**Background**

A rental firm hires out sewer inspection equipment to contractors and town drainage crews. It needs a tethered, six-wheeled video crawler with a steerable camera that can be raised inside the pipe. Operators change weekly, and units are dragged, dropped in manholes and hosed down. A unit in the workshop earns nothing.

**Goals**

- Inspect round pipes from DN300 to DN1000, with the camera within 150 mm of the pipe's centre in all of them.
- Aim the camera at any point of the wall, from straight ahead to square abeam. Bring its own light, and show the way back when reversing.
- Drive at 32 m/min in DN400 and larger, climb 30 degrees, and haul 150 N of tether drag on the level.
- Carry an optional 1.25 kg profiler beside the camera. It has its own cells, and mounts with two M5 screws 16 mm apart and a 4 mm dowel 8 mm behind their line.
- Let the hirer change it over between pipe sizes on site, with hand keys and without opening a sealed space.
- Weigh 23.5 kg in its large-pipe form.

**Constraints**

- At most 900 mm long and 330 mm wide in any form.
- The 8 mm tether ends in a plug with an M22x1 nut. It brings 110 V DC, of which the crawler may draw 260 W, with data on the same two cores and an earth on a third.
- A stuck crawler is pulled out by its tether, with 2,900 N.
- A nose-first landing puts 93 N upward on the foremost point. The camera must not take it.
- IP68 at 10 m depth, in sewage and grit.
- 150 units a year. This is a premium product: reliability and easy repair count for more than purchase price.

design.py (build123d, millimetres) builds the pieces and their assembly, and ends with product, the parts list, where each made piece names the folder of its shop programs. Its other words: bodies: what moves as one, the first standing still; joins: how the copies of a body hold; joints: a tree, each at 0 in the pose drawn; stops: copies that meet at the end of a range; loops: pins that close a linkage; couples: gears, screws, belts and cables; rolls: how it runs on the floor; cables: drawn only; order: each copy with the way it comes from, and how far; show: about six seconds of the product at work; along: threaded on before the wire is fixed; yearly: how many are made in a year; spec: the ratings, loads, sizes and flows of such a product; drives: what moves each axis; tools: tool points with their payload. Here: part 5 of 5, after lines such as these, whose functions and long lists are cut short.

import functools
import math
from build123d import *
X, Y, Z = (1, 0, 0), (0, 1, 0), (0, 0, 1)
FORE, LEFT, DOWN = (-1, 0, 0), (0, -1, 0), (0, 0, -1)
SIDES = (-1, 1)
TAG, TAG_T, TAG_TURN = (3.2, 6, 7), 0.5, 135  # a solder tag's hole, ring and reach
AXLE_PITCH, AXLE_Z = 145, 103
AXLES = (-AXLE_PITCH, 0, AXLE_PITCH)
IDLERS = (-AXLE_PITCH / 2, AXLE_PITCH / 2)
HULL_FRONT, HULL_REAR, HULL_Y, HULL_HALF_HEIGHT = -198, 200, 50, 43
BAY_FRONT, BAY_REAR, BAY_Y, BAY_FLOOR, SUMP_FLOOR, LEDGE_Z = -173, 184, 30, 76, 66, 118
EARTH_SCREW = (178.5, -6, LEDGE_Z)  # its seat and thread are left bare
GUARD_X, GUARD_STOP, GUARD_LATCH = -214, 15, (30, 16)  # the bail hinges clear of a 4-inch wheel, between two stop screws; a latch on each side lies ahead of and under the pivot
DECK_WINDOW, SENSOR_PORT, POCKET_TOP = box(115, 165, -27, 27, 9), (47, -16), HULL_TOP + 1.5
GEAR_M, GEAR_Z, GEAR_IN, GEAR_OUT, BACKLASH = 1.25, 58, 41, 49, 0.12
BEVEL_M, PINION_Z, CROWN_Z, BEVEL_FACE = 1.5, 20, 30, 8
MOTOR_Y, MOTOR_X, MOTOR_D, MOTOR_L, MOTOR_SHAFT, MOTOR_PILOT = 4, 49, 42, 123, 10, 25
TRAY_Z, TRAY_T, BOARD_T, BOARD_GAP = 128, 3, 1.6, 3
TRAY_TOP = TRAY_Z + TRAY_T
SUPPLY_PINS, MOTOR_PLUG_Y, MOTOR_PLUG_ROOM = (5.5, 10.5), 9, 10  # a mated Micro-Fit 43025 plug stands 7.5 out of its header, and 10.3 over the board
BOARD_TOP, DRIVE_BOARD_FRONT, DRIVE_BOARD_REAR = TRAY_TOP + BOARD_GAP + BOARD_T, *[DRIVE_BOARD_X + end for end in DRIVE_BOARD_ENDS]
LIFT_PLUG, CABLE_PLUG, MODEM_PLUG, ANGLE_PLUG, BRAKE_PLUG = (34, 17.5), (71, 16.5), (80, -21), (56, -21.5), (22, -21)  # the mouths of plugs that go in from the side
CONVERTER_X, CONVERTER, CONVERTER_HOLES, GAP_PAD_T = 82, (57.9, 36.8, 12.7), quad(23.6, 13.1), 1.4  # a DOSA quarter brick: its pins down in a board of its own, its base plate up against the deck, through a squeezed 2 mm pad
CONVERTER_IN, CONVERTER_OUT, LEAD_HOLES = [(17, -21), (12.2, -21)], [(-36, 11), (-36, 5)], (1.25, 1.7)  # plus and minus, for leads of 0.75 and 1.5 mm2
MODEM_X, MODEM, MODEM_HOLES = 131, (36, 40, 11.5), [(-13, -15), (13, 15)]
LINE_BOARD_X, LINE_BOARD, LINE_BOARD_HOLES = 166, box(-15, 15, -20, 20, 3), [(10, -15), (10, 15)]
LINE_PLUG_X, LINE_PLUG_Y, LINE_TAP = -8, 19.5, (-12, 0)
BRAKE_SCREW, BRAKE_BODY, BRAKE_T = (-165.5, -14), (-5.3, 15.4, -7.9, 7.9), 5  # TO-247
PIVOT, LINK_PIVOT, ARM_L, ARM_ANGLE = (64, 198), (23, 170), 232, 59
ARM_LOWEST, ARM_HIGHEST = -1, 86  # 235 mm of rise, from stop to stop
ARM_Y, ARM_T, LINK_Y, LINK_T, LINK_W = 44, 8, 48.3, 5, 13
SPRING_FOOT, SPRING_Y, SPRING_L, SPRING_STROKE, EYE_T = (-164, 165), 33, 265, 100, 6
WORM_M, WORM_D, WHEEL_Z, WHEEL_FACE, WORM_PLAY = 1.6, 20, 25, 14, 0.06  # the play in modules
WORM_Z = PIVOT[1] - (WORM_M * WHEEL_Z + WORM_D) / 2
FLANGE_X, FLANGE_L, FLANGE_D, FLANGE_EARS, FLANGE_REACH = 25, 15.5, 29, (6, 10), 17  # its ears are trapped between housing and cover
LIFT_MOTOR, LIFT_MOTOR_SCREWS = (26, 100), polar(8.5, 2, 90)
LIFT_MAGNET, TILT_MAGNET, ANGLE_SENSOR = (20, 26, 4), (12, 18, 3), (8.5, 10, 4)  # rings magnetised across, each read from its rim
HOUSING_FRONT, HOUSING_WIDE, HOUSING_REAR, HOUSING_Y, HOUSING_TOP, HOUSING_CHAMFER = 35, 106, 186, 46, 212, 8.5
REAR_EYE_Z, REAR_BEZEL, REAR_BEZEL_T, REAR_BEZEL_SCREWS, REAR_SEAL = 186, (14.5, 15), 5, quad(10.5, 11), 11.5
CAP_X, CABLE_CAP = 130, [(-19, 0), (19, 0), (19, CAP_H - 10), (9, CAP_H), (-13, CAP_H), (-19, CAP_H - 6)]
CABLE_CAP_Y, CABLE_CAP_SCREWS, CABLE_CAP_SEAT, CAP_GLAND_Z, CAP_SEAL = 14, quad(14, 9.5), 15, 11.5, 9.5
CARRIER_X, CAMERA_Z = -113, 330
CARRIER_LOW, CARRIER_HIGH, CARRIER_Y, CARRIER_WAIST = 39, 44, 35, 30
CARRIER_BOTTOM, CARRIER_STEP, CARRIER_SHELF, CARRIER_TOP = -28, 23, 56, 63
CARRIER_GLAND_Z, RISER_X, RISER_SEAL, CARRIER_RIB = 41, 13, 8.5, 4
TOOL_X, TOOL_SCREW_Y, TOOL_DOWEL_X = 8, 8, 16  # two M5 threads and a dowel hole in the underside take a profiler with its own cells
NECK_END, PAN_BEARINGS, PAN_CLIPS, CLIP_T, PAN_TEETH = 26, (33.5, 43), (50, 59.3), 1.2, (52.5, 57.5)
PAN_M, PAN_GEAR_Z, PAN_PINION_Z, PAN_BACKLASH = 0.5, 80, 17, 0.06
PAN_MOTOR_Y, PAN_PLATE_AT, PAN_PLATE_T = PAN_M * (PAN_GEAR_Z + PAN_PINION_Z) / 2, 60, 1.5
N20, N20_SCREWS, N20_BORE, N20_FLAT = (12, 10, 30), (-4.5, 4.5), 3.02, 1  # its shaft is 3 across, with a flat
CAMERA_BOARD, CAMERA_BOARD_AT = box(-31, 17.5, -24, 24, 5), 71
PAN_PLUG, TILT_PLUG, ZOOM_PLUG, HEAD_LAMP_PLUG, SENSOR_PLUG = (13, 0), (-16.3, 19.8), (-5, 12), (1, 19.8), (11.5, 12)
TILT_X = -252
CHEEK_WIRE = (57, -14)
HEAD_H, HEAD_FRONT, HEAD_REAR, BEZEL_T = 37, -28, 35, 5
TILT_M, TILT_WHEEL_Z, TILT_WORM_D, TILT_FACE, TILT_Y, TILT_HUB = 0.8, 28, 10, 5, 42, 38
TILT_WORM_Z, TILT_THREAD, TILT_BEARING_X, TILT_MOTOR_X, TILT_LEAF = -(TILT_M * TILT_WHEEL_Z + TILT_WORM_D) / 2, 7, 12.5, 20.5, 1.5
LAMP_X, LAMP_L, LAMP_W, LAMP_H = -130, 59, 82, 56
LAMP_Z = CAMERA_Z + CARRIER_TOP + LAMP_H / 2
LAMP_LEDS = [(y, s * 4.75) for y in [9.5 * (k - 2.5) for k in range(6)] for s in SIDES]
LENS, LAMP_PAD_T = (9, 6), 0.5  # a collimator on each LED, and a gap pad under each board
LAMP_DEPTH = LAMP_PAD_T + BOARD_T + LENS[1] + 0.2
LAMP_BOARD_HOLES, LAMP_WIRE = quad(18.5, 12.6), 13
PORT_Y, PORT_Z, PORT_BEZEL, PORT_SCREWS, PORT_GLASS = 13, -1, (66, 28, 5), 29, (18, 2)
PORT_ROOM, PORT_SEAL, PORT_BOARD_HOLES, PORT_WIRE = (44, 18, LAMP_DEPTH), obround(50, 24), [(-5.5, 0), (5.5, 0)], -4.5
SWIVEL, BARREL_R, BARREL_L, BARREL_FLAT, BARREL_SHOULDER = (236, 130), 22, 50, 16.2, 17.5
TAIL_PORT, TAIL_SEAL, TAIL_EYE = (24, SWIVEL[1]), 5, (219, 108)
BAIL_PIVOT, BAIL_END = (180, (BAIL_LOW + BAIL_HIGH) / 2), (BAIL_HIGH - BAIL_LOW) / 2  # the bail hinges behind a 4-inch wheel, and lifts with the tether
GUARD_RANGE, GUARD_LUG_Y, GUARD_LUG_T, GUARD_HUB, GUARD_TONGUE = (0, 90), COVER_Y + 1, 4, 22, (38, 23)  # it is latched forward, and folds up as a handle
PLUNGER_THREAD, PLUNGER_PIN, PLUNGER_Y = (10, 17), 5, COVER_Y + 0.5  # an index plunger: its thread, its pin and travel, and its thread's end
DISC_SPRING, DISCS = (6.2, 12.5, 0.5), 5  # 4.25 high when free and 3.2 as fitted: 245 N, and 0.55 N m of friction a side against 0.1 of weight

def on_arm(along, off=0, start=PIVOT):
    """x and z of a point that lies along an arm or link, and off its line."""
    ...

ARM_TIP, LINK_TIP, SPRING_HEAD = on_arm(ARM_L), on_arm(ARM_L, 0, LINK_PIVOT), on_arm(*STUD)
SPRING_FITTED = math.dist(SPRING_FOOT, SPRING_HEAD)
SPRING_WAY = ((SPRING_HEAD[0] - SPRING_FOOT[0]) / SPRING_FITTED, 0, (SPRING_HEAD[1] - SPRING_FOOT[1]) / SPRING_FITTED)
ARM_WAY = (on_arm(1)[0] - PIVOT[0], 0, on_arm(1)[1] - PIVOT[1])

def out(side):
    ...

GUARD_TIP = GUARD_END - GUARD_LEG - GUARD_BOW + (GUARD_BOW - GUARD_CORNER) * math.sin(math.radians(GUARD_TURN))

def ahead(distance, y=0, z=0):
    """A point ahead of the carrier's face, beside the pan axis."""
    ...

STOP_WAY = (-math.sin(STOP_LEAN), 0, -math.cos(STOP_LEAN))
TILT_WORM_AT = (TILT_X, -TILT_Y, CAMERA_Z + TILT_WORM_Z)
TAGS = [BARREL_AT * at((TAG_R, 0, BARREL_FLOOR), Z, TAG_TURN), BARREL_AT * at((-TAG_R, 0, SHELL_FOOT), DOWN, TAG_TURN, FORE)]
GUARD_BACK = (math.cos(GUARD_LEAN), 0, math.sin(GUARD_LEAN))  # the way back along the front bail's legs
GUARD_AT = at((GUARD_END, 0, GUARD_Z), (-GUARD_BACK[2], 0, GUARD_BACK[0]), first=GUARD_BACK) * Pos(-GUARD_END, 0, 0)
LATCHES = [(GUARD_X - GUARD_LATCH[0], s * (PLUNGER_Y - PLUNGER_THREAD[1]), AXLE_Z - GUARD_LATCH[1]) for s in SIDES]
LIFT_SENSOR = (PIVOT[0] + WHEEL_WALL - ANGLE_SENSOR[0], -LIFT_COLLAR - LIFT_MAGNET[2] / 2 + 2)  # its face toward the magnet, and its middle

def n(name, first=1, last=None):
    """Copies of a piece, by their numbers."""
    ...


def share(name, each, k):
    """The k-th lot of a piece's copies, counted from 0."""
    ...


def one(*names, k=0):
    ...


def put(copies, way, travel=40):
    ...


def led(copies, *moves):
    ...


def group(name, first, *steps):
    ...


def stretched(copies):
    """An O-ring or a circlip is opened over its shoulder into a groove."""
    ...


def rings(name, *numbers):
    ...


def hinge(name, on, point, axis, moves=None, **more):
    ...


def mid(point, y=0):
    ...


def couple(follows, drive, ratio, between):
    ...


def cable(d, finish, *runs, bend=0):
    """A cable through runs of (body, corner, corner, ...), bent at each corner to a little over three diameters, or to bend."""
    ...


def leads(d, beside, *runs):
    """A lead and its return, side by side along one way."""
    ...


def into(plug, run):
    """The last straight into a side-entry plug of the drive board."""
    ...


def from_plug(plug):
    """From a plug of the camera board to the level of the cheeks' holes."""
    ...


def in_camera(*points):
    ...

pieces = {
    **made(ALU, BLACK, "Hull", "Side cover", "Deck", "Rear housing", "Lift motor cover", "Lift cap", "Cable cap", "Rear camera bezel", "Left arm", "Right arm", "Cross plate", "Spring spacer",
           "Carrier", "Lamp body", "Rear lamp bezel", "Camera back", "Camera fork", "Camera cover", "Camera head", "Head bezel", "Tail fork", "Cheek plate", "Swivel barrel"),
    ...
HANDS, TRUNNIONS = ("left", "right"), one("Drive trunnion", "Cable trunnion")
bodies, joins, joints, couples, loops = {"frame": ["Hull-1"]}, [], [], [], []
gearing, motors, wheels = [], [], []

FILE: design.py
for h, (hand, s) in enumerate(zip(HANDS, SIDES)):
    names = [f"{hand} front axle", f"{hand} middle axle", f"{hand} drive"]
    shafts, way = [f"Axle-{2 * h + 1}", f"Drive axle-{h + 1}", f"Axle-{2 * h + 2}"], out(s)
    gearing += [put(share("Idler pin", 2, h), way)]
    for j, (name, shaft, x) in enumerate(zip(names, shafts, AXLES)):
        k, w = 3 * h + j, 2 * h + j // 2
        bodies[name] = [shaft, *one("Gear key", "Axle gear", "Axle screw", "Axle bearing inner", "Wheel bearing inner", k=k)]
        joints.append(hinge(name, "frame", (x, s * HULL_Y, AXLE_Z), Y))
        joins += [[c, shaft, "press"] for c in one("Axle bearing inner", "Wheel bearing inner", k=k)] + [[c, f"Side cover-{h + 1}", "press"] for c in share("Axle seal", 2, k)]
        gearing += [group(name, [shaft], put(rings("Axle bearing", k + 1), out(-s)), put(one("Gear key", k=k), Z, 10), put(one("Axle gear", k=k), way, 60), put(rings("Wheel bearing", k + 1), way, 50)),
                    put([f"@{name}"], way, 60)]
        if x:
            bodies[name] += [*one("Long hub", "Outer rim", "Inner rim", "Large tyre", "Axle washer", k=w), *share("Rim screw", 6, w), *share("Hub screw", 3, w)]
            joins.append([*one("Large tyre", "Inner rim", k=w), "glue"])
            wheels += [group(f"{name} wheel", one("Inner rim", k=w), put(one("Large tyre", k=w), way, 50), put(one("Outer rim", k=w), way, 50), put(share("Rim screw", 6, w), way)),
                       put(one("Long hub", k=w), way), put(one("Axle washer", k=w), way), put(one("Axle screw", k=k), way, 50), put([f"@{name} wheel"], way, 60), put(share("Hub screw", 3, w), way)]
        else:
            bodies[name] += [*one("Crown key", "Crown gear", "Crown set screw", "Short hub", "Small rim", "Small clamp ring", "Small tyre", "Hub washer", k=h),
                             *share("Small rim screw", 4, h), *share("Small hub screw", 3, h)]
            joins.append([*one("Small tyre", "Small clamp ring", k=h), "glue"])
            wheels[:0] = [group(f"{name} wheel", one("Small clamp ring", k=h), put(one("Small tyre", k=h), way), put(one("Small rim", k=h), way), put(share("Small rim screw", 4, h), way)),
                          put(one("Short hub", k=h), way), put([f"@{name} wheel"], way), put(share("Small hub screw", 3, h), way), put(one("Hub washer", k=h), way), put(one("Axle screw", k=k), way)]
    for j, x in enumerate(IDLERS):
        k, name = 2 * h + j, f"{hand} {('front', 'rear')[j]} idler"
        bodies[name] = one("Idler gear", "Idler bush", k=k)
        joints.append(hinge(name, "frame", (x, s * GEAR_OUT, AXLE_Z), Y))
        joins += [[*bodies[name], "press"], [f"Idler pin-{k + 1}", "Hull-1", "press"]]
        couples[:0] = [couple(name, names[j + 1], -1, [f"Idler gear-{k + 1}", f"Axle gear-{3 * h + j + 2}"]), couple(names[j], name, -1, [f"Axle gear-{3 * h + j + 1}", f"Idler gear-{k + 1}"])]
        gearing += [group(name, one("Idler gear", k=k), put(one("Idler bush", k=k), way)), put([f"@{name}"], way)]
    gearing += [put(one("Side cover O-ring", k=h), way),
                put(one("Side cover", k=h), way, 50), put(share("Cover bonding washer", 2, h), way), put(share("Side cover screw", 12, h), way),
                *[put(share("Axle seal", 6, h)[k::2], way) for k in (0, 1)],
                put(one("Crown key", k=h), Z, 60), led(one("Crown gear", k=h), (0, -s * 15, 0), (0, 0, 80)), put(one("Crown set screw", k=h), Z)]
    name = f"{hand} motor"
    bodies[name] = one("Drive motor shaft", "Bevel pinion", k=h)
    joins += [[*bodies[name], "glue"], *[[c, f"Motor bracket-{h + 1}", "press"] for c in share("Pinion bearing", 2, h)]]  # the key drives; the pinion is held home on its washer while the retaining compound sets
    joins.append([*one("Pinion thrust washer", "Motor bracket", k=h), "glue"])  # bonded by its steel back, against turning
    joints.append(hinge(name, "frame", (s * MOTOR_X, s * MOTOR_Y, AXLE_Z), X))
    couples.append(couple(name, names[1], -CROWN_Z / PINION_Z, one("Bevel pinion", "Crown gear", k=h)))
    motors += [group(name, one("Motor bracket", k=h), *[put([c], (-s, 0, 0)) for c in reversed(share("Pinion bearing", 2, h))], put(one("Drive motor", "Drive motor shaft", k=h), (s, 0, 0)),
                     put(share("Drive motor screw", 4, h), (-s, 0, 0)), put(one("Pinion thrust washer", k=h), (-s, 0, 0)), put(one("Bevel pinion", k=h), (-s, 0, 0))),
               led([f"@{name}"], (0, -s * 3.8, 0), (0, 0, 80)), put(share("Bonded seal", 2, h), DOWN, 15), put(share("Bracket screw", 2, h), DOWN, 40)]
    bodies[f"{hand} link"] = [f"Link-{h + 1}", *share("Link bush", 2, h)]
    bodies[f"{hand} bail latch"] = one("Bail latch plunger", k=h)
    joints.append({"name": f"{hand} bail latch", "type": "slide", "on": "frame", "moves": f"{hand} bail latch", "at": list(LATCHES[h]), "axis": list(out(-s)), "range": [0, PLUNGER_PIN]})
    bodies[f"{hand} spring"], bodies[f"{hand} spring rod"] = one("Gas spring tube", k=h), one("Gas spring rod", k=h)
    joints += [hinge(f"{hand} link", "frame", mid(LINK_PIVOT, s * (LINK_Y + LINK_T / 2)), Y), hinge(f"{hand} spring", "frame", mid(SPRING_FOOT, s * SPRING_Y), Y),
               {"name": f"{hand} spring rod", "type": "slide", "on": f"{hand} spring", "moves": f"{hand} spring rod", "at": mid(SPRING_HEAD, s * SPRING_Y), "axis": list(SPRING_WAY),
                "range": [SPRING_L - SPRING_STROKE - SPRING_FITTED, SPRING_L - SPRING_FITTED]}]
    loops += [{"between": [f"{hand} link", "carrier"], "at": mid(LINK_TIP, s * (LINK_Y + LINK_T / 2)), "axis": list(Y)},
              {"between": [f"{hand} spring rod", "arms"], "at": mid(SPRING_HEAD, s * SPRING_Y), "axis": list(Y)}]
    joins += [[c, f"Link-{h + 1}", "press"] for c in share("Link bush", 2, h)]
    joins += [[f"{a}-{h + 1}", b if "-" in b else f"{b}-{h + 1}", how] for a, b, how in (
        ("Tilt worm bearing inner", "Tilt worm-1", "press"), ("Lift seal", "Lift cap", "press"), ("Lift bearing inner", "Lift shaft-1", "press"), ("Rod bush", "Carrier-1", "press"),
        ("Pan bearing outer", "Camera back-1", "press"), ("Tilt bearing outer", "Camera fork-1", "press"),
        ("Tilt bearing inner", TRUNNIONS[h], "press"), ("Swivel bush", "Swivel barrel-1", "press"),
        ("Bail sleeve", "Bail arm", "glue"), ("Bail socket", "Bail lug", "weld"), ("Bail socket", "Front bail-1", "weld"))]

joins += [[f"{a}-1", b if "-" in b else f"{b}-1", how] for a, b, how in (
    ("Worm tail bearing inner", "Lift worm", "glue"), ("Worm bearing inner", "Lift worm", "press"), ("Lift clutch ring", "Lift wheel", "press"), ("Lift clutch ring", "Lift shaft", "press"),
    ("Lift stop pin", "Lift shaft", "glue"), ("Lift magnet", "Lift shaft", "glue"), ("Lift angle sensor", "Rear housing", "glue"), ("Tilt magnet", "Cable trunnion", "glue"),
    ("Tilt angle sensor", "Camera fork", "glue"),
    ("Desiccant", "Rear housing", "glue"), ("Converter pad", "Power converter", "glue"),  # the sachet is taped on, and the pad sticks by its tacky face
    ("Rear camera", "Rear housing", "glue"), ("Camera dowel", "Pan spindle", "press"),
    ("Camera socket insert", "Camera socket", "glue"), ("Camera plug insert", "Pan spindle", "glue"), ("Slip ring", "Pan spindle", "glue"), ("Pan seal", "Camera back", "press"),
    ("Pan pinion", "Pan motor shaft", "glue"), ("Tether insert", "Socket shell", "glue"),
    ("Tether sleeve", "Hull", "glue"), ("Swivel liner", "Swivel pin-2", "glue"), ("Power converter", "Converter board", "solder"))]
joins += [[c, "Camera head-1", "press"] for c in TRUNNIONS]
LENSES = {"Front": n("Front lamp lens", 1, len(LAMP_LEDS)), "Rear": n("Rear lamp lens", 1, 2)}
joins += [[c, f"{end} lamp board-1", "glue"] for end, copies in LENSES.items() for c in copies]


def pairs(*names):
    return [c for name in names for c in n(name, 1, 2)]


bodies.update({
    "arms": [*one("Left arm", "Right arm", "Lift shaft", "Lift wheel", "Lift clutch ring", "Lift stop pin", "Lift magnet", "Lift spacer", "Cross plate", "Top rod"), *n("Cross plate screw", 1, 4),
             *pairs("Lift bearing inner", "Arm washer", "Arm screw", "Arm clamp screw", "Rod spacer", "Rod washer", "Rod screw", "Spring pin", "Spring spacer", "Spring pin screw")],
    "lift worm": one("Lift worm", "Lift motor shaft", "Worm set screw", "Worm bearing inner", "Worm tail bearing inner"),
    "carrier": [*one("Carrier", "Riser O-ring", "Lamp body", "Front lamp board", "Front lamp O-ring", "Front lamp bezel", "Front lamp glass", "Front lamp gasket", "Rear lamp board", "Rear lamp O-ring", "Rear lamp bezel",
                     "Rear lamp backing plate", "Camera socket", "Camera socket O-ring", "Camera dowel", "Camera socket insert", "Camera plug insert", "Camera collar", "Pan spindle", "Spindle O-ring", "Pan gear",
                     "Pan clutch spring", "Slip ring", "Front board pad", "Rear board pad"), *LENSES["Front"], *LENSES["Rear"], *n("Front lamp board screw", 1, 4),
                "Cable gland-2", "Link screw-2", "Link screw-4", *n("Front lamp screw", 1, 6), *n("Camera socket screw", 1, 4),
                *pairs("Rod bush", "Lamp screw", "Pan circlip", "Rear lamp board screw", "Rear lamp glass", "Rear lamp glass O-ring", "Rear lamp screw", "Pan bearing inner")],
    "camera": [*one("Camera fork", "Camera back", "Camera back O-ring", "Pan seal", "Slip ring rotor", "Pan motor plate", "Pan motor", "Camera board", "Fill valve", "Lanyard cleat", "Tilt bracket", "Tilt motor",
                    "Tilt bearing block", "Tilt angle sensor"), *n("Tilt bracket screw", 1, 4),
               *pairs("Pan bearing outer", "Pan motor spacer", "Pan plate screw", "Camera cover", "Camera cover O-ring", "Cleat screw", "Tilt bearing outer", "Tilt worm bearing outer"),
               *n("Camera back screw", 1, 4), *n("Micro motor screw", 1, 4), *n("Camera board spacer", 1, 4), *n("Camera board screw", 1, 4), *n("Camera cover screw", 1, 12)],
    "pan pinion": one("Pan pinion", "Pan motor shaft"),
    "head": [*one("Camera head", "Zoom block", "Head O-ring", "Head bezel", "Lens glass", "Lens O-ring", "Window plate", "Head lamp board", "Tilt wheel", "Tilt clutch spring", "Tilt clutch washer", "Tilt clutch screw", "Tilt magnet"),
             *n("Head lamp glass", 1, 4), *n("Head lamp O-ring", 1, 4), *n("Head bezel screw", 1, 4),
             *TRUNNIONS, *pairs("Trunnion O-ring", "Tilt bearing inner", "Small bonded seal", "Zoom block screw", "Head lamp board screw")],
    "tilt worm": [*one("Tilt worm", "Tilt motor shaft"), *pairs("Tilt worm bearing inner")],
    "front bail": [*one("Front bail"), *pairs("Bail socket", "Bail lug")],
    "rear bail": [*one("Rear bail"), *pairs("Bail arm", "Bail sleeve"), *n("Rear bail screw", 1, 4)],
    "swivel": [*one("Swivel barrel", "Socket shell", "Socket shell O-ring", "Tether insert"), *n("Socket shell screw", 1, 4),
               *pairs("Barrel screw", "Swivel bush", "Swivel wiper", "Swivel O-ring", "Earth tag", "Earth tag screw")],
})
joints += [
    hinge("lift", "frame", mid(PIVOT), Y, "arms", range=[ARM_LOWEST - ARM_ANGLE, ARM_HIGHEST - ARM_ANGLE]),
    hinge("lift worm", "frame", (PIVOT[0], 0, WORM_Z), X),
    hinge("carrier", "arms", mid(ARM_TIP), Y),
    hinge("pan", "carrier", ahead(PAN_BEARINGS[1]), X, "camera"),
    hinge("pan pinion", "camera", ahead(PAN_TEETH[1], PAN_MOTOR_Y), X),
    hinge("tilt", "camera", (TILT_X, 0, CAMERA_Z), Y, "head", range=[-90, 90]),
    hinge("tilt worm", "camera", TILT_WORM_AT, X),
    hinge("swivel", "frame", mid(SWIVEL), LEFT, range=[0, 90], holds_by="load"),  # it follows the tether
    hinge("front bail", "frame", (GUARD_X, 0, AXLE_Z), Y, range=list(GUARD_RANGE), holds_by=one("Bail disc spring", "Bail lug"),
          after={"lift": ARM_LOWEST - ARM_ANGLE, **{f"{hand} bail latch": PLUNGER_PIN for hand in HANDS}}),  # it folds over the lowered camera
    hinge("rear bail", "frame", mid(BAIL_PIVOT), LEFT, range=[0, 90], holds_by="load"),  # a rising tether lifts it
]
couples += [couple("lift worm", "lift", WHEEL_Z, one("Lift worm", "Lift wheel")), couple("tilt worm", "tilt", TILT_WHEEL_Z, one("Tilt worm", "Tilt wheel")),
            couple("pan pinion", "pan", PAN_GEAR_Z / PAN_PINION_Z, one("Pan pinion", "Pan gear"))]

electronics = [
    put(one("Earth terminal"), Z), put(one("Earth screw"), Z),
    group("converter", one("Converter board"), put(one("Power converter"), Z)),
    group("tray", one("Board tray"), put(n("Board spacer", 7, 10), Z), put(["@converter"], Z), put(n("Converter screw", 1, 4), DOWN), put(one("Modem"), Z), put(pairs("Module screw"), Z)),
    put(["@tray"], Z), put(n("Tray screw", 1, 4), Z),
    put(n("Board spacer", 1, 6), Z), put(one("Drive board", "Line board"), Z), put(n("Board screw", 1, 6), Z), put(one("Converter pad"), Z)]

tail = [
    put(["Fill valve-2"], X), group("tail", one("Tail fork"), put(one("Tail O-ring"), FORE)), put(["@tail"], X), put(n("Tail bonding washer", 1, 4), X, 60), put(n("Tail screw", 1, 4), X, 60),
    group("barrel", one("Swivel barrel"), put(one("Earth tag"), X), put(one("Earth tag screw"), X),
          *[put(one(name, k=h), out(s)) for h, s in enumerate(SIDES) for name in ("Barrel screw", "Swivel O-ring", "Swivel bush", "Swivel wiper")]), put(["@barrel"], X, 60),
    *[step for h, s in enumerate(SIDES) for step in (
        group(f"{HANDS[h]} swivel pin", one("Swivel pin", k=h), stretched(one("Swivel step O-ring", "Swivel pin O-ring", k=h)), *[put(one("Swivel liner"), LEFT, 20)] * h),
        put([f"@{HANDS[h]} swivel pin"], out(s)), put(one("Cheek plate", k=h), out(s)), put([*share("Cheek plate screw", 2, h), *one("Swivel pin screw", k=h)], out(s)))],
    put(one("Tether sleeve"), FORE, 58),
    group("socket", one("Socket shell"), stretched(one("Socket shell O-ring")), put(one("Tether insert"), FORE), put(["Earth tag-2"], FORE), put(["Earth tag screw-2"], FORE)),
    put(["@socket"], X), put([*n("Socket shell screw", 1, 4), *n("Blanking screw", 1, 4)], X)]

lift_drive = [
    group("lift shaft", one("Lift shaft"), put(one("Lift magnet"), LEFT, 50), put(rings("Lift bearing", 1), LEFT)),
    group("lift wheel", one("Lift wheel"), put(one("Lift clutch ring"), Y)),
    *[group(f"{HANDS[h]} lift cap", one("Lift cap", k=h), put(one("Lift seal", k=h), out(s)), stretched(one("Lift cap O-ring", k=h))) for h, s in enumerate(SIDES)],
    group("lift worm", one("Lift worm"), put(rings("Worm bearing", 1), FORE)),
    group("lift motor", one("Worm flange"), stretched(pairs("Flange O-ring")), put(one("Lift motor", "Lift motor shaft"), FORE), put(pairs("Lift motor screw"), X)),
    group("rear window", one("Rear camera bezel"), put(one("Rear camera glass O-ring"), FORE), put(one("Rear camera glass"), FORE)),
    group("cable cap", one("Cable cap"), put(one("Cable cap O-ring"), DOWN), put(one("Cable gland"), FORE)),
    group("housing", one("Rear housing"), put(one("Lift angle sensor"), DOWN, 70), put(rings("Worm tail bearing", 1), FORE, 65), put(["@lift wheel"], DOWN, 75), put(["@lift shaft"], LEFT, 100), put(one("Lift spacer"), Y, 60),
          put(rings("Lift bearing", 2), Y), put(one("Lift stop pin"), STOP_WAY, 60),
          *[step for h, s in enumerate(SIDES) for step in (put([f"@{HANDS[h]} lift cap"], out(s)), put(share("Lift cap screw", 3, h), out(s)))],
          {**put(["@lift worm"], FORE, 65), "lead": math.pi * WORM_M, "at": [PIVOT[0], 0, WORM_Z]}, put(["@lift motor"], FORE), put(one("Worm set screw"), DOWN),
          put(one("Lift motor cover"), FORE, 120), put(n("Motor cover screw", 1, 4), FORE, 50),
          put(one("Rear camera"), X), put(one("Rear camera O-ring"), X), put(["@rear window"], X), put(n("Rear camera screw", 1, 4), X), put(one("Desiccant"), DOWN, 60),
          put(["@cable cap"], Z), put(n("Cable cap screw", 1, 4), Z)),
    group("deck", one("Deck"), put(one("Housing O-ring", "Motor cover O-ring"), Z), put(["@housing"], Z), put(pairs("Housing bonding washer"), DOWN),
          put([*n("Housing screw", 1, 6), *pairs("Motor cover foot screw")], DOWN),
          put(one("Braking resistor"), DOWN), put(one("Braking resistor screw"), DOWN)),
    put(one("Deck O-ring"), Z), put(["@deck"], Z), put(n("Deck bonding washer", 1, 4), Z), put(n("Deck screw", 1, 10), Z)]

lamp = [
    group("rear lamp window", one("Rear lamp bezel"), put(pairs("Rear lamp glass O-ring"), FORE), put(pairs("Rear lamp glass"), FORE)),
    group("lamp", one("Lamp body"),
          *[step for end, way, screws in (("Front", FORE, 4), ("Rear", X, 2)) for step in (
              put(one(f"{end} board pad"), way), put(one(f"{end} lamp board"), way), put(n(f"{end} lamp board screw", 1, screws), way), put(LENSES[end], way), put(one(f"{end} lamp O-ring"), way))],
          put(one("Front lamp glass"), FORE), put(one("Front lamp gasket"), FORE), put(one("Front lamp bezel"), FORE), put(n("Front lamp screw", 1, 6), FORE),
          put(one("Rear lamp backing plate"), X), put(["@rear lamp window"], X), put(pairs("Rear lamp screw"), X)),
    put(one("Riser O-ring"), Z), put(["@lamp"], Z), put(pairs("Lamp screw"), Z, 70)]

linkage = [
    group("camera socket", one("Camera socket"), stretched(one("Camera socket O-ring")), put(one("Camera socket insert"), X)),
    group("carrier", one("Carrier"), put(["@camera socket"], FORE), put(n("Camera socket screw", 1, 4), FORE), put(["Cable gland-2"], X),
          *[put(one("Rod bush", k=h), out(s)) for h, s in enumerate(SIDES)], put(one("Top rod"), Y, 100), *[put(one("Rod spacer", k=h), out(s)) for h, s in enumerate(SIDES)]),
    put(one("Left arm"), LEFT), put(one("Cross plate"), Y), put(["@carrier"], Y), put(one("Right arm"), Y),
    *[step for h, s in enumerate(SIDES) for step in (
        put(one("Arm washer", "Rod washer", k=h), out(s)), put([*one("Arm screw", "Rod screw", k=h), *share("Cross plate screw", 2, h)], out(s)),
        put(one("Arm clamp screw", k=h), (ARM_WAY[2], 0, -ARM_WAY[0]), 30),
        group(f"{HANDS[h]} link", one("Link", k=h), put(share("Link bush", 2, h), out(-s))), put([f"@{HANDS[h]} link"], out(s)), put(share("Link screw", 2, h), out(s)),
        put(one("Gas spring tube", "Gas spring rod", k=h), (-SPRING_WAY[2], 0, SPRING_WAY[0]), 20), put(one("Spring foot screw", k=h), out(s)),
        put(one("Spring spacer", k=h), (-SPRING_WAY[2], 0, SPRING_WAY[0]), 30), put(one("Spring pin", k=h), out(-s), 25), put(one("Spring pin screw", k=h), out(s)))]]

camera = [
    group("head front", one("Head bezel"), put([*one("Lens O-ring"), *n("Head lamp O-ring", 1, 4)], FORE), put([*one("Lens glass"), *n("Head lamp glass", 1, 4)], FORE),
          put(one("Head lamp board"), X), put(pairs("Head lamp board screw"), X)),
    *[group(f"{HANDS[h]} trunnion", [TRUNNIONS[h]], stretched(one("Trunnion O-ring", k=h))) for h in (0, 1)],
    group("tilt worm", one("Tilt worm"), put(rings("Tilt worm bearing", 1), FORE), put(rings("Tilt worm bearing", 2), X)),
    group("tilt drive", one("Tilt bracket"), put(one("Tilt motor", "Tilt motor shaft"), X), put(n("Micro motor screw", 3, 4), FORE), put(["@tilt worm"], FORE), put(one("Tilt bearing block"), FORE),
          put(one("Tilt wheel"), Z)),
    group("pan drive", one("Pan motor plate"), put(one("Pan motor", "Pan motor shaft"), FORE), put(pairs("Micro motor screw"), X), put(one("Pan pinion"), X)),
    group("spindle", one("Pan spindle"), stretched(one("Spindle O-ring")), put(one("Camera plug insert", "Camera dowel"), X), put(one("Slip ring", "Slip ring rotor"), FORE), put(one("Camera collar"), FORE, 70)),
    group("camera back", one("Camera back"), put(rings("Pan bearing", 1), X), put(rings("Pan bearing", 2), FORE), put(one("Pan seal"), X), put(["@spindle"], X, 60),
          stretched(one("Pan circlip")), put(one("Pan gear"), FORE), put(one("Pan clutch spring"), FORE), stretched(["Pan circlip-2"]),
          put([*pairs("Pan motor spacer"), *n("Camera board spacer", 1, 4)], FORE),
          put(["@pan drive"], FORE), put(pairs("Pan plate screw"), FORE), put(one("Camera board"), FORE), put(n("Camera board screw", 1, 4), FORE)),
    group("camera", one("Camera fork"), put(one("Camera head"), FORE, 80),
          *[step for h, s in enumerate(SIDES) for step in (put([f"@{HANDS[h]} trunnion"], out(s)), put(rings("Tilt bearing", h + 1), out(s)))],
          put(one("Zoom block"), FORE, 70), put(pairs("Small bonded seal"), DOWN), put(pairs("Zoom block screw"), DOWN),
          put(one("Head O-ring"), FORE), put(["@head front"], FORE), put(one("Window plate"), FORE), put(n("Head bezel screw", 1, 4), FORE), put(one("Tilt magnet", "Tilt angle sensor"), Y),
          put(["@tilt drive"], LEFT), put(n("Tilt bracket screw", 1, 4), LEFT), *[put(one(f"Tilt clutch {part}"), LEFT) for part in ("spring", "washer", "screw")],
          put(one("Camera back O-ring"), X), put(["@camera back"], X, 60), put(n("Camera back screw", 1, 4), X),
          *[step for h, s in enumerate(SIDES) for step in (put(one("Camera cover O-ring", k=h), out(s)), put(one("Camera cover", k=h), out(s)), put(share("Camera cover screw", 6, h), out(s)))],
          put(one("Fill valve", "Lanyard cleat"), Z), put(pairs("Cleat screw"), Z)),
    put(["@camera"], FORE)]

bails = [
    *[step for h, s in enumerate(SIDES) for step in (
        put(one("Sling collar", k=h), out(s)), put(one("Sling screw", k=h), out(s)),
        group(f"{HANDS[h]} bail arm", one("Bail arm", k=h), put(one("Bail sleeve", k=h), FORE, 150)), put([f"@{HANDS[h]} bail arm"], out(s)), put(one("Bail arm screw", k=h), out(s)))],
    put(one("Rear bail"), DOWN, 10), put(n("Rear bail screw", 1, 4), DOWN),
    *[put([*share("Bail stop screw", 2, h), *one("Bail friction washer", k=h)], out(s), 25) for h, s in enumerate(SIDES)],
    *[group(f"{HANDS[h]} bail lug", one("Bail lug", k=h), put(one("Bail socket", k=h), out(s))) for h, s in enumerate(SIDES)],  # welded before the wire goes in
    group("front bail", one("Front bail"), *[put([f"@{hand} bail lug"], GUARD_BACK, 50) for hand in HANDS]), put(["@front bail"], FORE),
    *[step for h, s in enumerate(SIDES) for step in (
        group(f"{HANDS[h]} bail pivot", one("Bail pivot screw", k=h), *[put([c], out(-s), 20) for c in reversed(share("Bail disc spring", DISCS, h))]), put([f"@{HANDS[h]} bail pivot"], out(s), 25))],
    *[step for h, s in enumerate(SIDES) for step in (
        group(f"{HANDS[h]} bail latch", one("Bail latch spacer", k=h), put(one("Bail latch body", "Bail latch plunger", k=h), out(-s))), put([f"@{HANDS[h]} bail latch"], out(-s), 20))]]

# Electrics. The reel feeds the tether from an isolated supply with an insulation monitor, and its emergency stop cuts it;
#                 the drive board's watchdog puts its bridges to sleep when the link drops.
#   earth         tether's third core -> tags on socket shell and swivel barrel, and on through the swivel -> ring terminal on the hull; serrated washers on bare spot faces,
#                 set in sealing paste, carry it from the hull's bare threads to deck, side covers and tail fork, and from the deck to the rear housing
#   110 V 2.1 A   tether, two cores through the swivel -> line board (fuse, surge diode, two chokes that keep the carrier out of the converter) -> converter board -> converter
#   data          2 to 30 MHz on the same two cores -> line board's coupling capacitors -> modem -> Ethernet to both cameras, 3.3 V serial to the drive board
#   24 V 12.5 A   converter -> converter board -> drive board -> two wheel bridges (3.8 A each, 6 A peak), lift bridge (0.9 A, 1.36 A peak), 1.1 A resettable fuse -> lift cable;
#                 the controller holds the wheels' sum to 6 A on the bridges' supply, or 5 A while the lift runs, and their braking to 70 W, and above 26 V it switches in the braking resistor (68 W of its 140);
#                 above 28 V, or when the pressure sensor's thermometer reads 55 C in the bay, it shorts the motors instead, so that nothing is fed back
#   19 V 2 A      step-down and dimmer on the drive board -> lift cable -> front lamp board (12 LEDs, two current sinks that their thermistors turn down, to half at 55 C)
#   8 V 0.7 A     step-down and dimmer on the drive board -> lift cable -> rear lamp board (2 LEDs)
#   12 V 0.5 A    step-down on the drive board -> modem -> rear camera
#   13 V 1 A      24 V through lift cable and slip ring, step-down on the camera board -> zoom block, pan and tilt bridges, head lamp board (4 LEDs)
#   3.3 V 0.05 A  regulators on both boards -> controllers, encoders, angle sensors, pressure sensors, gravity sensors
#   With each motor's two leads run its encoder's four. The worms hold lift and tilt, so no axis has a brake.
#   Lift and tilt read their angles from ring magnets behind their clutches; the camera board's gravity sensor tells pan which way is up.
#   Encoder and data cores that run with a pair of leads are not drawn, nor are the in-line plugs under the lamp module and the deck
RED, DARK, GREY, EARTH = "red plastic", "black plastic", "grey plastic", "#9bc53d plastic"
MODULE_TOP = TRAY_TOP + MODEM[2]
RUN_Z, PLUG_Z, OVER_Z, UNDER_DECK, LANE_Y = 137.5, BOARD_TOP + 2.8, 141.3, 145.7, 23.5  # over the tray, in the plugs, over them, under the deck's pocket, and beside the modules
BOARD_FRONT, BOARD_REAR = DRIVE_BOARD_FRONT + 2, DRIVE_BOARD_REAR - 2
MOTOR_END, LINE_PLUG, CORES_END = MOTOR_X + MOTOR_L - 5, LINE_BOARD_X + LINE_PLUG_X, 175
CAP_END, CAP_Z, GLAND_END, GLAND_Z = CAP_X - 12, HOUSING_TOP + CAP_GLAND_Z, CARRIER_X + CARRIER_HIGH - 7, CAMERA_Z + CARRIER_GLAND_Z
CABLE_BOW = [(69, 8, -19), (121, 6, -31), (110, 13, 22), (154, 12, 44), (165, 8, -12)]  # its corners: along the arms, off their line, and y
RISER, LIFT_END, SENSOR_X = CARRIER_X + RISER_X, FLANGE_X - LIFT_MOTOR[1] + 6, LIFT_SENSOR[0] + ANGLE_SENSOR[0] / 2
CAMERA_BOARD_X, PORT_WIRE_Z = CARRIER_X - TILT_X - CAMERA_BOARD_AT - BOARD_T, LAMP_Z + PORT_Z + PORT_WIRE


def tether_core(colour, aside, z, *end):
    """From the insert through the right swivel pin and the tail into the bay."""
    x, y, z = SWIVEL[0] - 0.3 - aside, TAIL_PORT[0] - 0.1 + aside, SWIVEL[1] + z
    return cable(1.4, colour, ("swivel", (SWIVEL[0] + 44, aside, z), (x, aside, z)), ("frame", (x, y, z), (CORES_END, y, z), *end))


cables = [
    *[tether_core(colour, 0.45, s * 0.75, (167, 26.5, PLUG_Z + s * 0.75), (LINE_PLUG + s * 1.25, 26.5, PLUG_Z + s * 0.75), (LINE_PLUG + s * 1.25, LINE_PLUG_Y - 2, PLUG_Z + s * 0.75))
      for colour, s in zip((DARK, RED), SIDES)],
    tether_core(EARTH, -0.8, 0, (CORES_END, 23.1, LEDGE_Z + 1.65), (EARTH_SCREW[0], EARTH_SCREW[1] + 15, LEDGE_Z + 1.65)),
    *[cable(1.4, EARTH, ("swivel", (SWIVEL[0] + 44, s * 2, SWIVEL[1] + s * 2), *[(tag * Pos(TAG[2] - 1, 0, z)).position for z in heights]))
      for s, tag, heights in ((1, TAGS[0], (8, TAG_T)), (-1, TAGS[1], (0,)))],  # the insert's earth pin to barrel and shell; both leads have slack to draw the shell out, which is not drawn
    *[cable(1.4, colour, ("frame", (LINE_PLUG + s * 1.25, 2 - LINE_PLUG_Y, PLUG_Z), (LINE_PLUG + s * 1.25, lane, PLUG_Z), (CONVERTER_X + x + 12, lane, OVER_Z - 1), (CONVERTER_X + x, y, OVER_Z - 1),
                          (CONVERTER_X + x, y, BOARD_TOP))) for colour, s, lane, (x, y) in zip((RED, DARK), SIDES, (-26, -27.5), CONVERTER_IN)],  # filtered 110 V
    *leads(1, Y, ("frame", (LINE_BOARD_X + LINE_TAP[0], LINE_TAP[1], BOARD_TOP), (LINE_BOARD_X + LINE_TAP[0], LINE_TAP[1], 150), (144, -8, 150), (144, -8, MODULE_TOP))),  # the carrier, to the modem's line port
    *[cable(2.4, colour, ("frame", (CONVERTER_X + x, y, TRAY_TOP + BOARD_GAP), (CONVERTER_X + x, y, 143.4), (35, y, 143.4), (30, pin, PLUG_Z), (BOARD_REAR, pin, PLUG_Z)))
      for colour, pin, (x, y) in zip((DARK, RED), SUPPLY_PINS, reversed(CONVERTER_OUT))],  # 24 V
    cable(2, GREY, ("frame", (124, -MODEM[1] / 2, OVER_Z - 1), (120, -LANE_Y, OVER_Z - 1), (8, MODEM_PLUG[1], OVER_Z - 1), *into(MODEM_PLUG, 4))),  # the modem's supply and serial line
    cable(3.5, DARK, ("frame", (MOTOR_END, MOTOR_Y - 15, AXLE_Z), (MOTOR_END, -26, AXLE_Z), (MOTOR_END, -26, 133), (54, -26, 133), (34, -MOTOR_PLUG_Y, RUN_Z + 1),
                      (BOARD_REAR, -MOTOR_PLUG_Y, RUN_Z + 1))),  # right drive motor
    cable(3.5, DARK, ("frame", (-MOTOR_END, 1.2, AXLE_Z + 14.1), (-MOTOR_END, MOTOR_PLUG_Y, RUN_Z + 1), (BOARD_FRONT, MOTOR_PLUG_Y, RUN_Z + 1))),  # left drive motor
    *leads(1, Y, ("frame", (LIFT_END, 0, WORM_Z - 9), (LIFT_END, 0, 143), *into(LIFT_PLUG, -10))),  # lift motor
    cable(1.6, GREY, ("frame", (SENSOR_X, LIFT_SENSOR[1], PIVOT[1] - 4), (SENSOR_X, SENSOR_PORT[1], 156), (*SENSOR_PORT, 156), (*SENSOR_PORT, OVER_Z + 1), (34, -24.5, OVER_Z + 1),
                      (-10, -24.5, OVER_Z + 1), *into(ANGLE_PLUG, 7))),  # lift angle sensor
    *leads(1.4, Y, ("frame", (BRAKE_SCREW[0] + BRAKE_BODY[1], BRAKE_SCREW[1], OVER_Z), (-145, BRAKE_SCREW[1], OVER_Z), (-138, BRAKE_SCREW[1], UNDER_DECK), (-76, BRAKE_PLUG[1], UNDER_DECK),
                    *into(BRAKE_PLUG, -6))),  # braking resistor
    cable(2.4, DARK, ("frame", (HOUSING_REAR - REAR_BEZEL_T - 24, 0, REAR_EYE_Z), (146, 0, REAR_EYE_Z), (146, 0, MODULE_TOP))),  # rear camera
    cable(2, GREY, ("frame", (CAP_END, -1.8, CAP_Z), (CAP_X, -1.8, CAP_Z), (CAP_X, -1.8, MODULE_TOP))),  # the lift cable's data pairs
    *leads(1.4, Y, ("frame", (CAP_END, 1.5, CAP_Z), (CAP_X, 1.5, CAP_Z), (CAP_X, 1.5, 190), (CAP_X, LANE_Y, 160), (CAP_X, LANE_Y, 136), (45, LANE_Y, 136), (25, 16, OVER_Z), (5, 16, OVER_Z),
                    *into(CABLE_PLUG, 7))),  # its supply and lamp cores
    # The lift cable is 270 long between its glands, and takes 260 over the motor's cover when the arms are down; as they rise, its slack bows out under the cross plate
    *[cable(d, finish, ("frame", (CAP_END, 0, CAP_Z), (83, 0, CAP_Z)), ("arms", *[mid(on_arm(along, off), y) for along, off, y in CABLE_BOW]),
            ("carrier", (-37, 0, GLAND_Z), (GLAND_END, 0, GLAND_Z)), bend=23) for d, finish in ((6.5, "#1aa7ec plastic"), (3.5, DARK))],  # its jacket, and the bundle of cores inside
    *leads(1.3, Y, ("carrier", (GLAND_END, 2, GLAND_Z + 1), (RISER, 2, GLAND_Z + 1), (RISER, 2, LAMP_Z - LAMP_WIRE), (LAMP_X + LAMP_DEPTH - LAMP_PAD_T, 0, LAMP_Z - LAMP_WIRE))),  # front lamps
    *leads(1, Y, ("carrier", (GLAND_END, -1.2, GLAND_Z + 1.5), (RISER, -1.2, GLAND_Z + 1.5), (RISER, -1.2, PORT_WIRE_Z), (LAMP_X + LAMP_L - LAMP_DEPTH + LAMP_PAD_T, -1.2, PORT_WIRE_Z))),  # rear lamps
    *leads(1.6, Y, ("carrier", (GLAND_END, -1, GLAND_Z - 1), (RISER + 1, -1, GLAND_Z - 1), (RISER + 1, -1, CAMERA_Z), ahead(-5, -1))),  # to the camera's socket
    *leads(1.6, Y, ("carrier", ahead(15), ahead(42))),  # plug to slip ring
    *leads(1.6, Y, ("camera", ahead(65), ahead(CAMERA_BOARD_AT))),  # slip ring to camera board
    *leads(1, Z, ("camera", ahead(CAMERA_BOARD_AT + BOARD_T, PAN_PLUG[0]), ahead(88.5, PAN_PLUG[0]), ahead(88.5, PAN_MOTOR_Y - 4.75))),  # pan motor
    *leads(1, Z, ("camera", *in_camera(*from_plug(TILT_PLUG), (CHEEK_WIRE[0], -TILT_Y, TILT_WORM_Z), (TILT_MOTOR_X + N20[2], -TILT_Y, TILT_WORM_Z)))),  # tilt motor
    cable(1.2, GREY, ("camera", *in_camera(*from_plug(SENSOR_PLUG), (CHEEK_WIRE[0], 38.5, -10), (TILT_MAGNET[1] / 2 + 1 + ANGLE_SENSOR[0], 38.5, 0)))),  # tilt angle sensor
    cable(2, GREY, ("camera", *in_camera(*from_plug(ZOOM_PLUG), (CHEEK_WIRE[0], 46.5, -12), (0.8, 46.5, 0.8))), ("head", *in_camera((0.8, 13, 0.8)))),  # zoom block
    *leads(0.8, Z, ("camera", *in_camera(*from_plug(HEAD_LAMP_PLUG), (CHEEK_WIRE[0], 44.5, -15), (-0.8, 44.5, -1.4))),
          ("head", *in_camera((-0.8, 15.8, -1.4), (HEAD_FRONT + BOARD_T, 15.8, -1.4)))),  # head lamps
    cable(4, "black rubber", ("swivel", (240, 5, 151.3), (245, 7, 160), (262, 7, 160), (272, 5, 151.3)), bend=12),  # the lanyard loop
]

product = {
    "name": "Six-wheeled pipe inspection crawler",
    "yearly": 150,
    "pieces": pieces,
    "bodies": bodies,
    "joins": joins,
    "joints": joints,
    "loops": loops,
    "couples": couples,
    "stops": [{"joint": "swivel", "at": end, "between": one("Swivel barrel", "Tail fork")} for end in (0, 90)]
    + [{"joint": "front bail", "at": end, "between": ["Bail lug-1", screw]} for end, screw in zip(GUARD_RANGE, pairs("Bail stop screw"))]
    + [{"joint": "rear bail", "at": end, "between": one(piece, "Deck")} for end, piece in ((0, "Bail sleeve"), (90, "Bail arm"))]
    + [{"joint": "lift", "at": end - ARM_ANGLE, "between": one("Lift stop pin", "Rear housing")} for end in (ARM_LOWEST, ARM_HIGHEST)],
    "drives": [
        *[{"joint": f"{hand} drive", "by": one("Drive motor", "Drive motor shaft", k=h), "rated": 11, "peak": 17, "speed": 300} for h, hand in enumerate(HANDS)],  # 50 rpm: 32 m/min; the bridge's 6 A sets the peak
        {"joint": "lift", "by": one("Lift motor", "Lift motor shaft"), "rated": 22, "peak": 33, "speed": 8.4},  # the worm locks itself
        {"joint": "pan", "by": one("Pan motor", "Pan motor shaft"), "rated": 0.7, "peak": 1.1, "speed": 35},
        {"joint": "tilt", "by": one("Tilt motor", "Tilt motor shaft"), "rated": 0.6, "peak": 1.2, "speed": 30}],
    "tools": [{"on": "Carrier-1", "at": list(ahead(-TOOL_X, 0, CARRIER_BOTTOM)), "payload_kg": 1.25}],  # the optional profiler
    "rolls": {"along": list(FORE), "wheels": [[name, f"Large tyre-{k + 1}"] for k, name in enumerate(("left front axle", "left drive", "right front axle", "right drive"))]},
    "cables": cables,
    "order": [{"put": ["Hull-1"]}, *gearing, *motors, *tail, *electronics, *lift_drive, *linkage, *lamp, *camera, *bails, *wheels],
    "show": [{"move": {"lift": -55}, "seconds": 1.2}, {"move": {"roll": 350}, "seconds": 1.5}, {"light": True, "seconds": 0.3}, {"move": {"lift": 10, "swivel": 45, "rear bail": 30}, "seconds": 1.3},
             {"move": {"tilt": 80}, "seconds": 0.7}, {"move": {"pan": 360}, "seconds": 1.8}, {"move": {"tilt": 0, "lift": 0, "swivel": 0, "rear bail": 0}, "seconds": 0.7}],
    "spec": {"grams": 23500, "volts": 110, "watts": 260, "ip": 68, "mates": [["Socket shell-1", "M22x1"]],
             "loads": [{"on": "Socket shell-1", "newtons": 2900, "way": list(X)}, {"on": "Front bail-1", "newtons": 93, "way": list(Z), "at": list((GUARD_AT * Pos(GUARD_TIP, 0, 0)).position)}]},
}
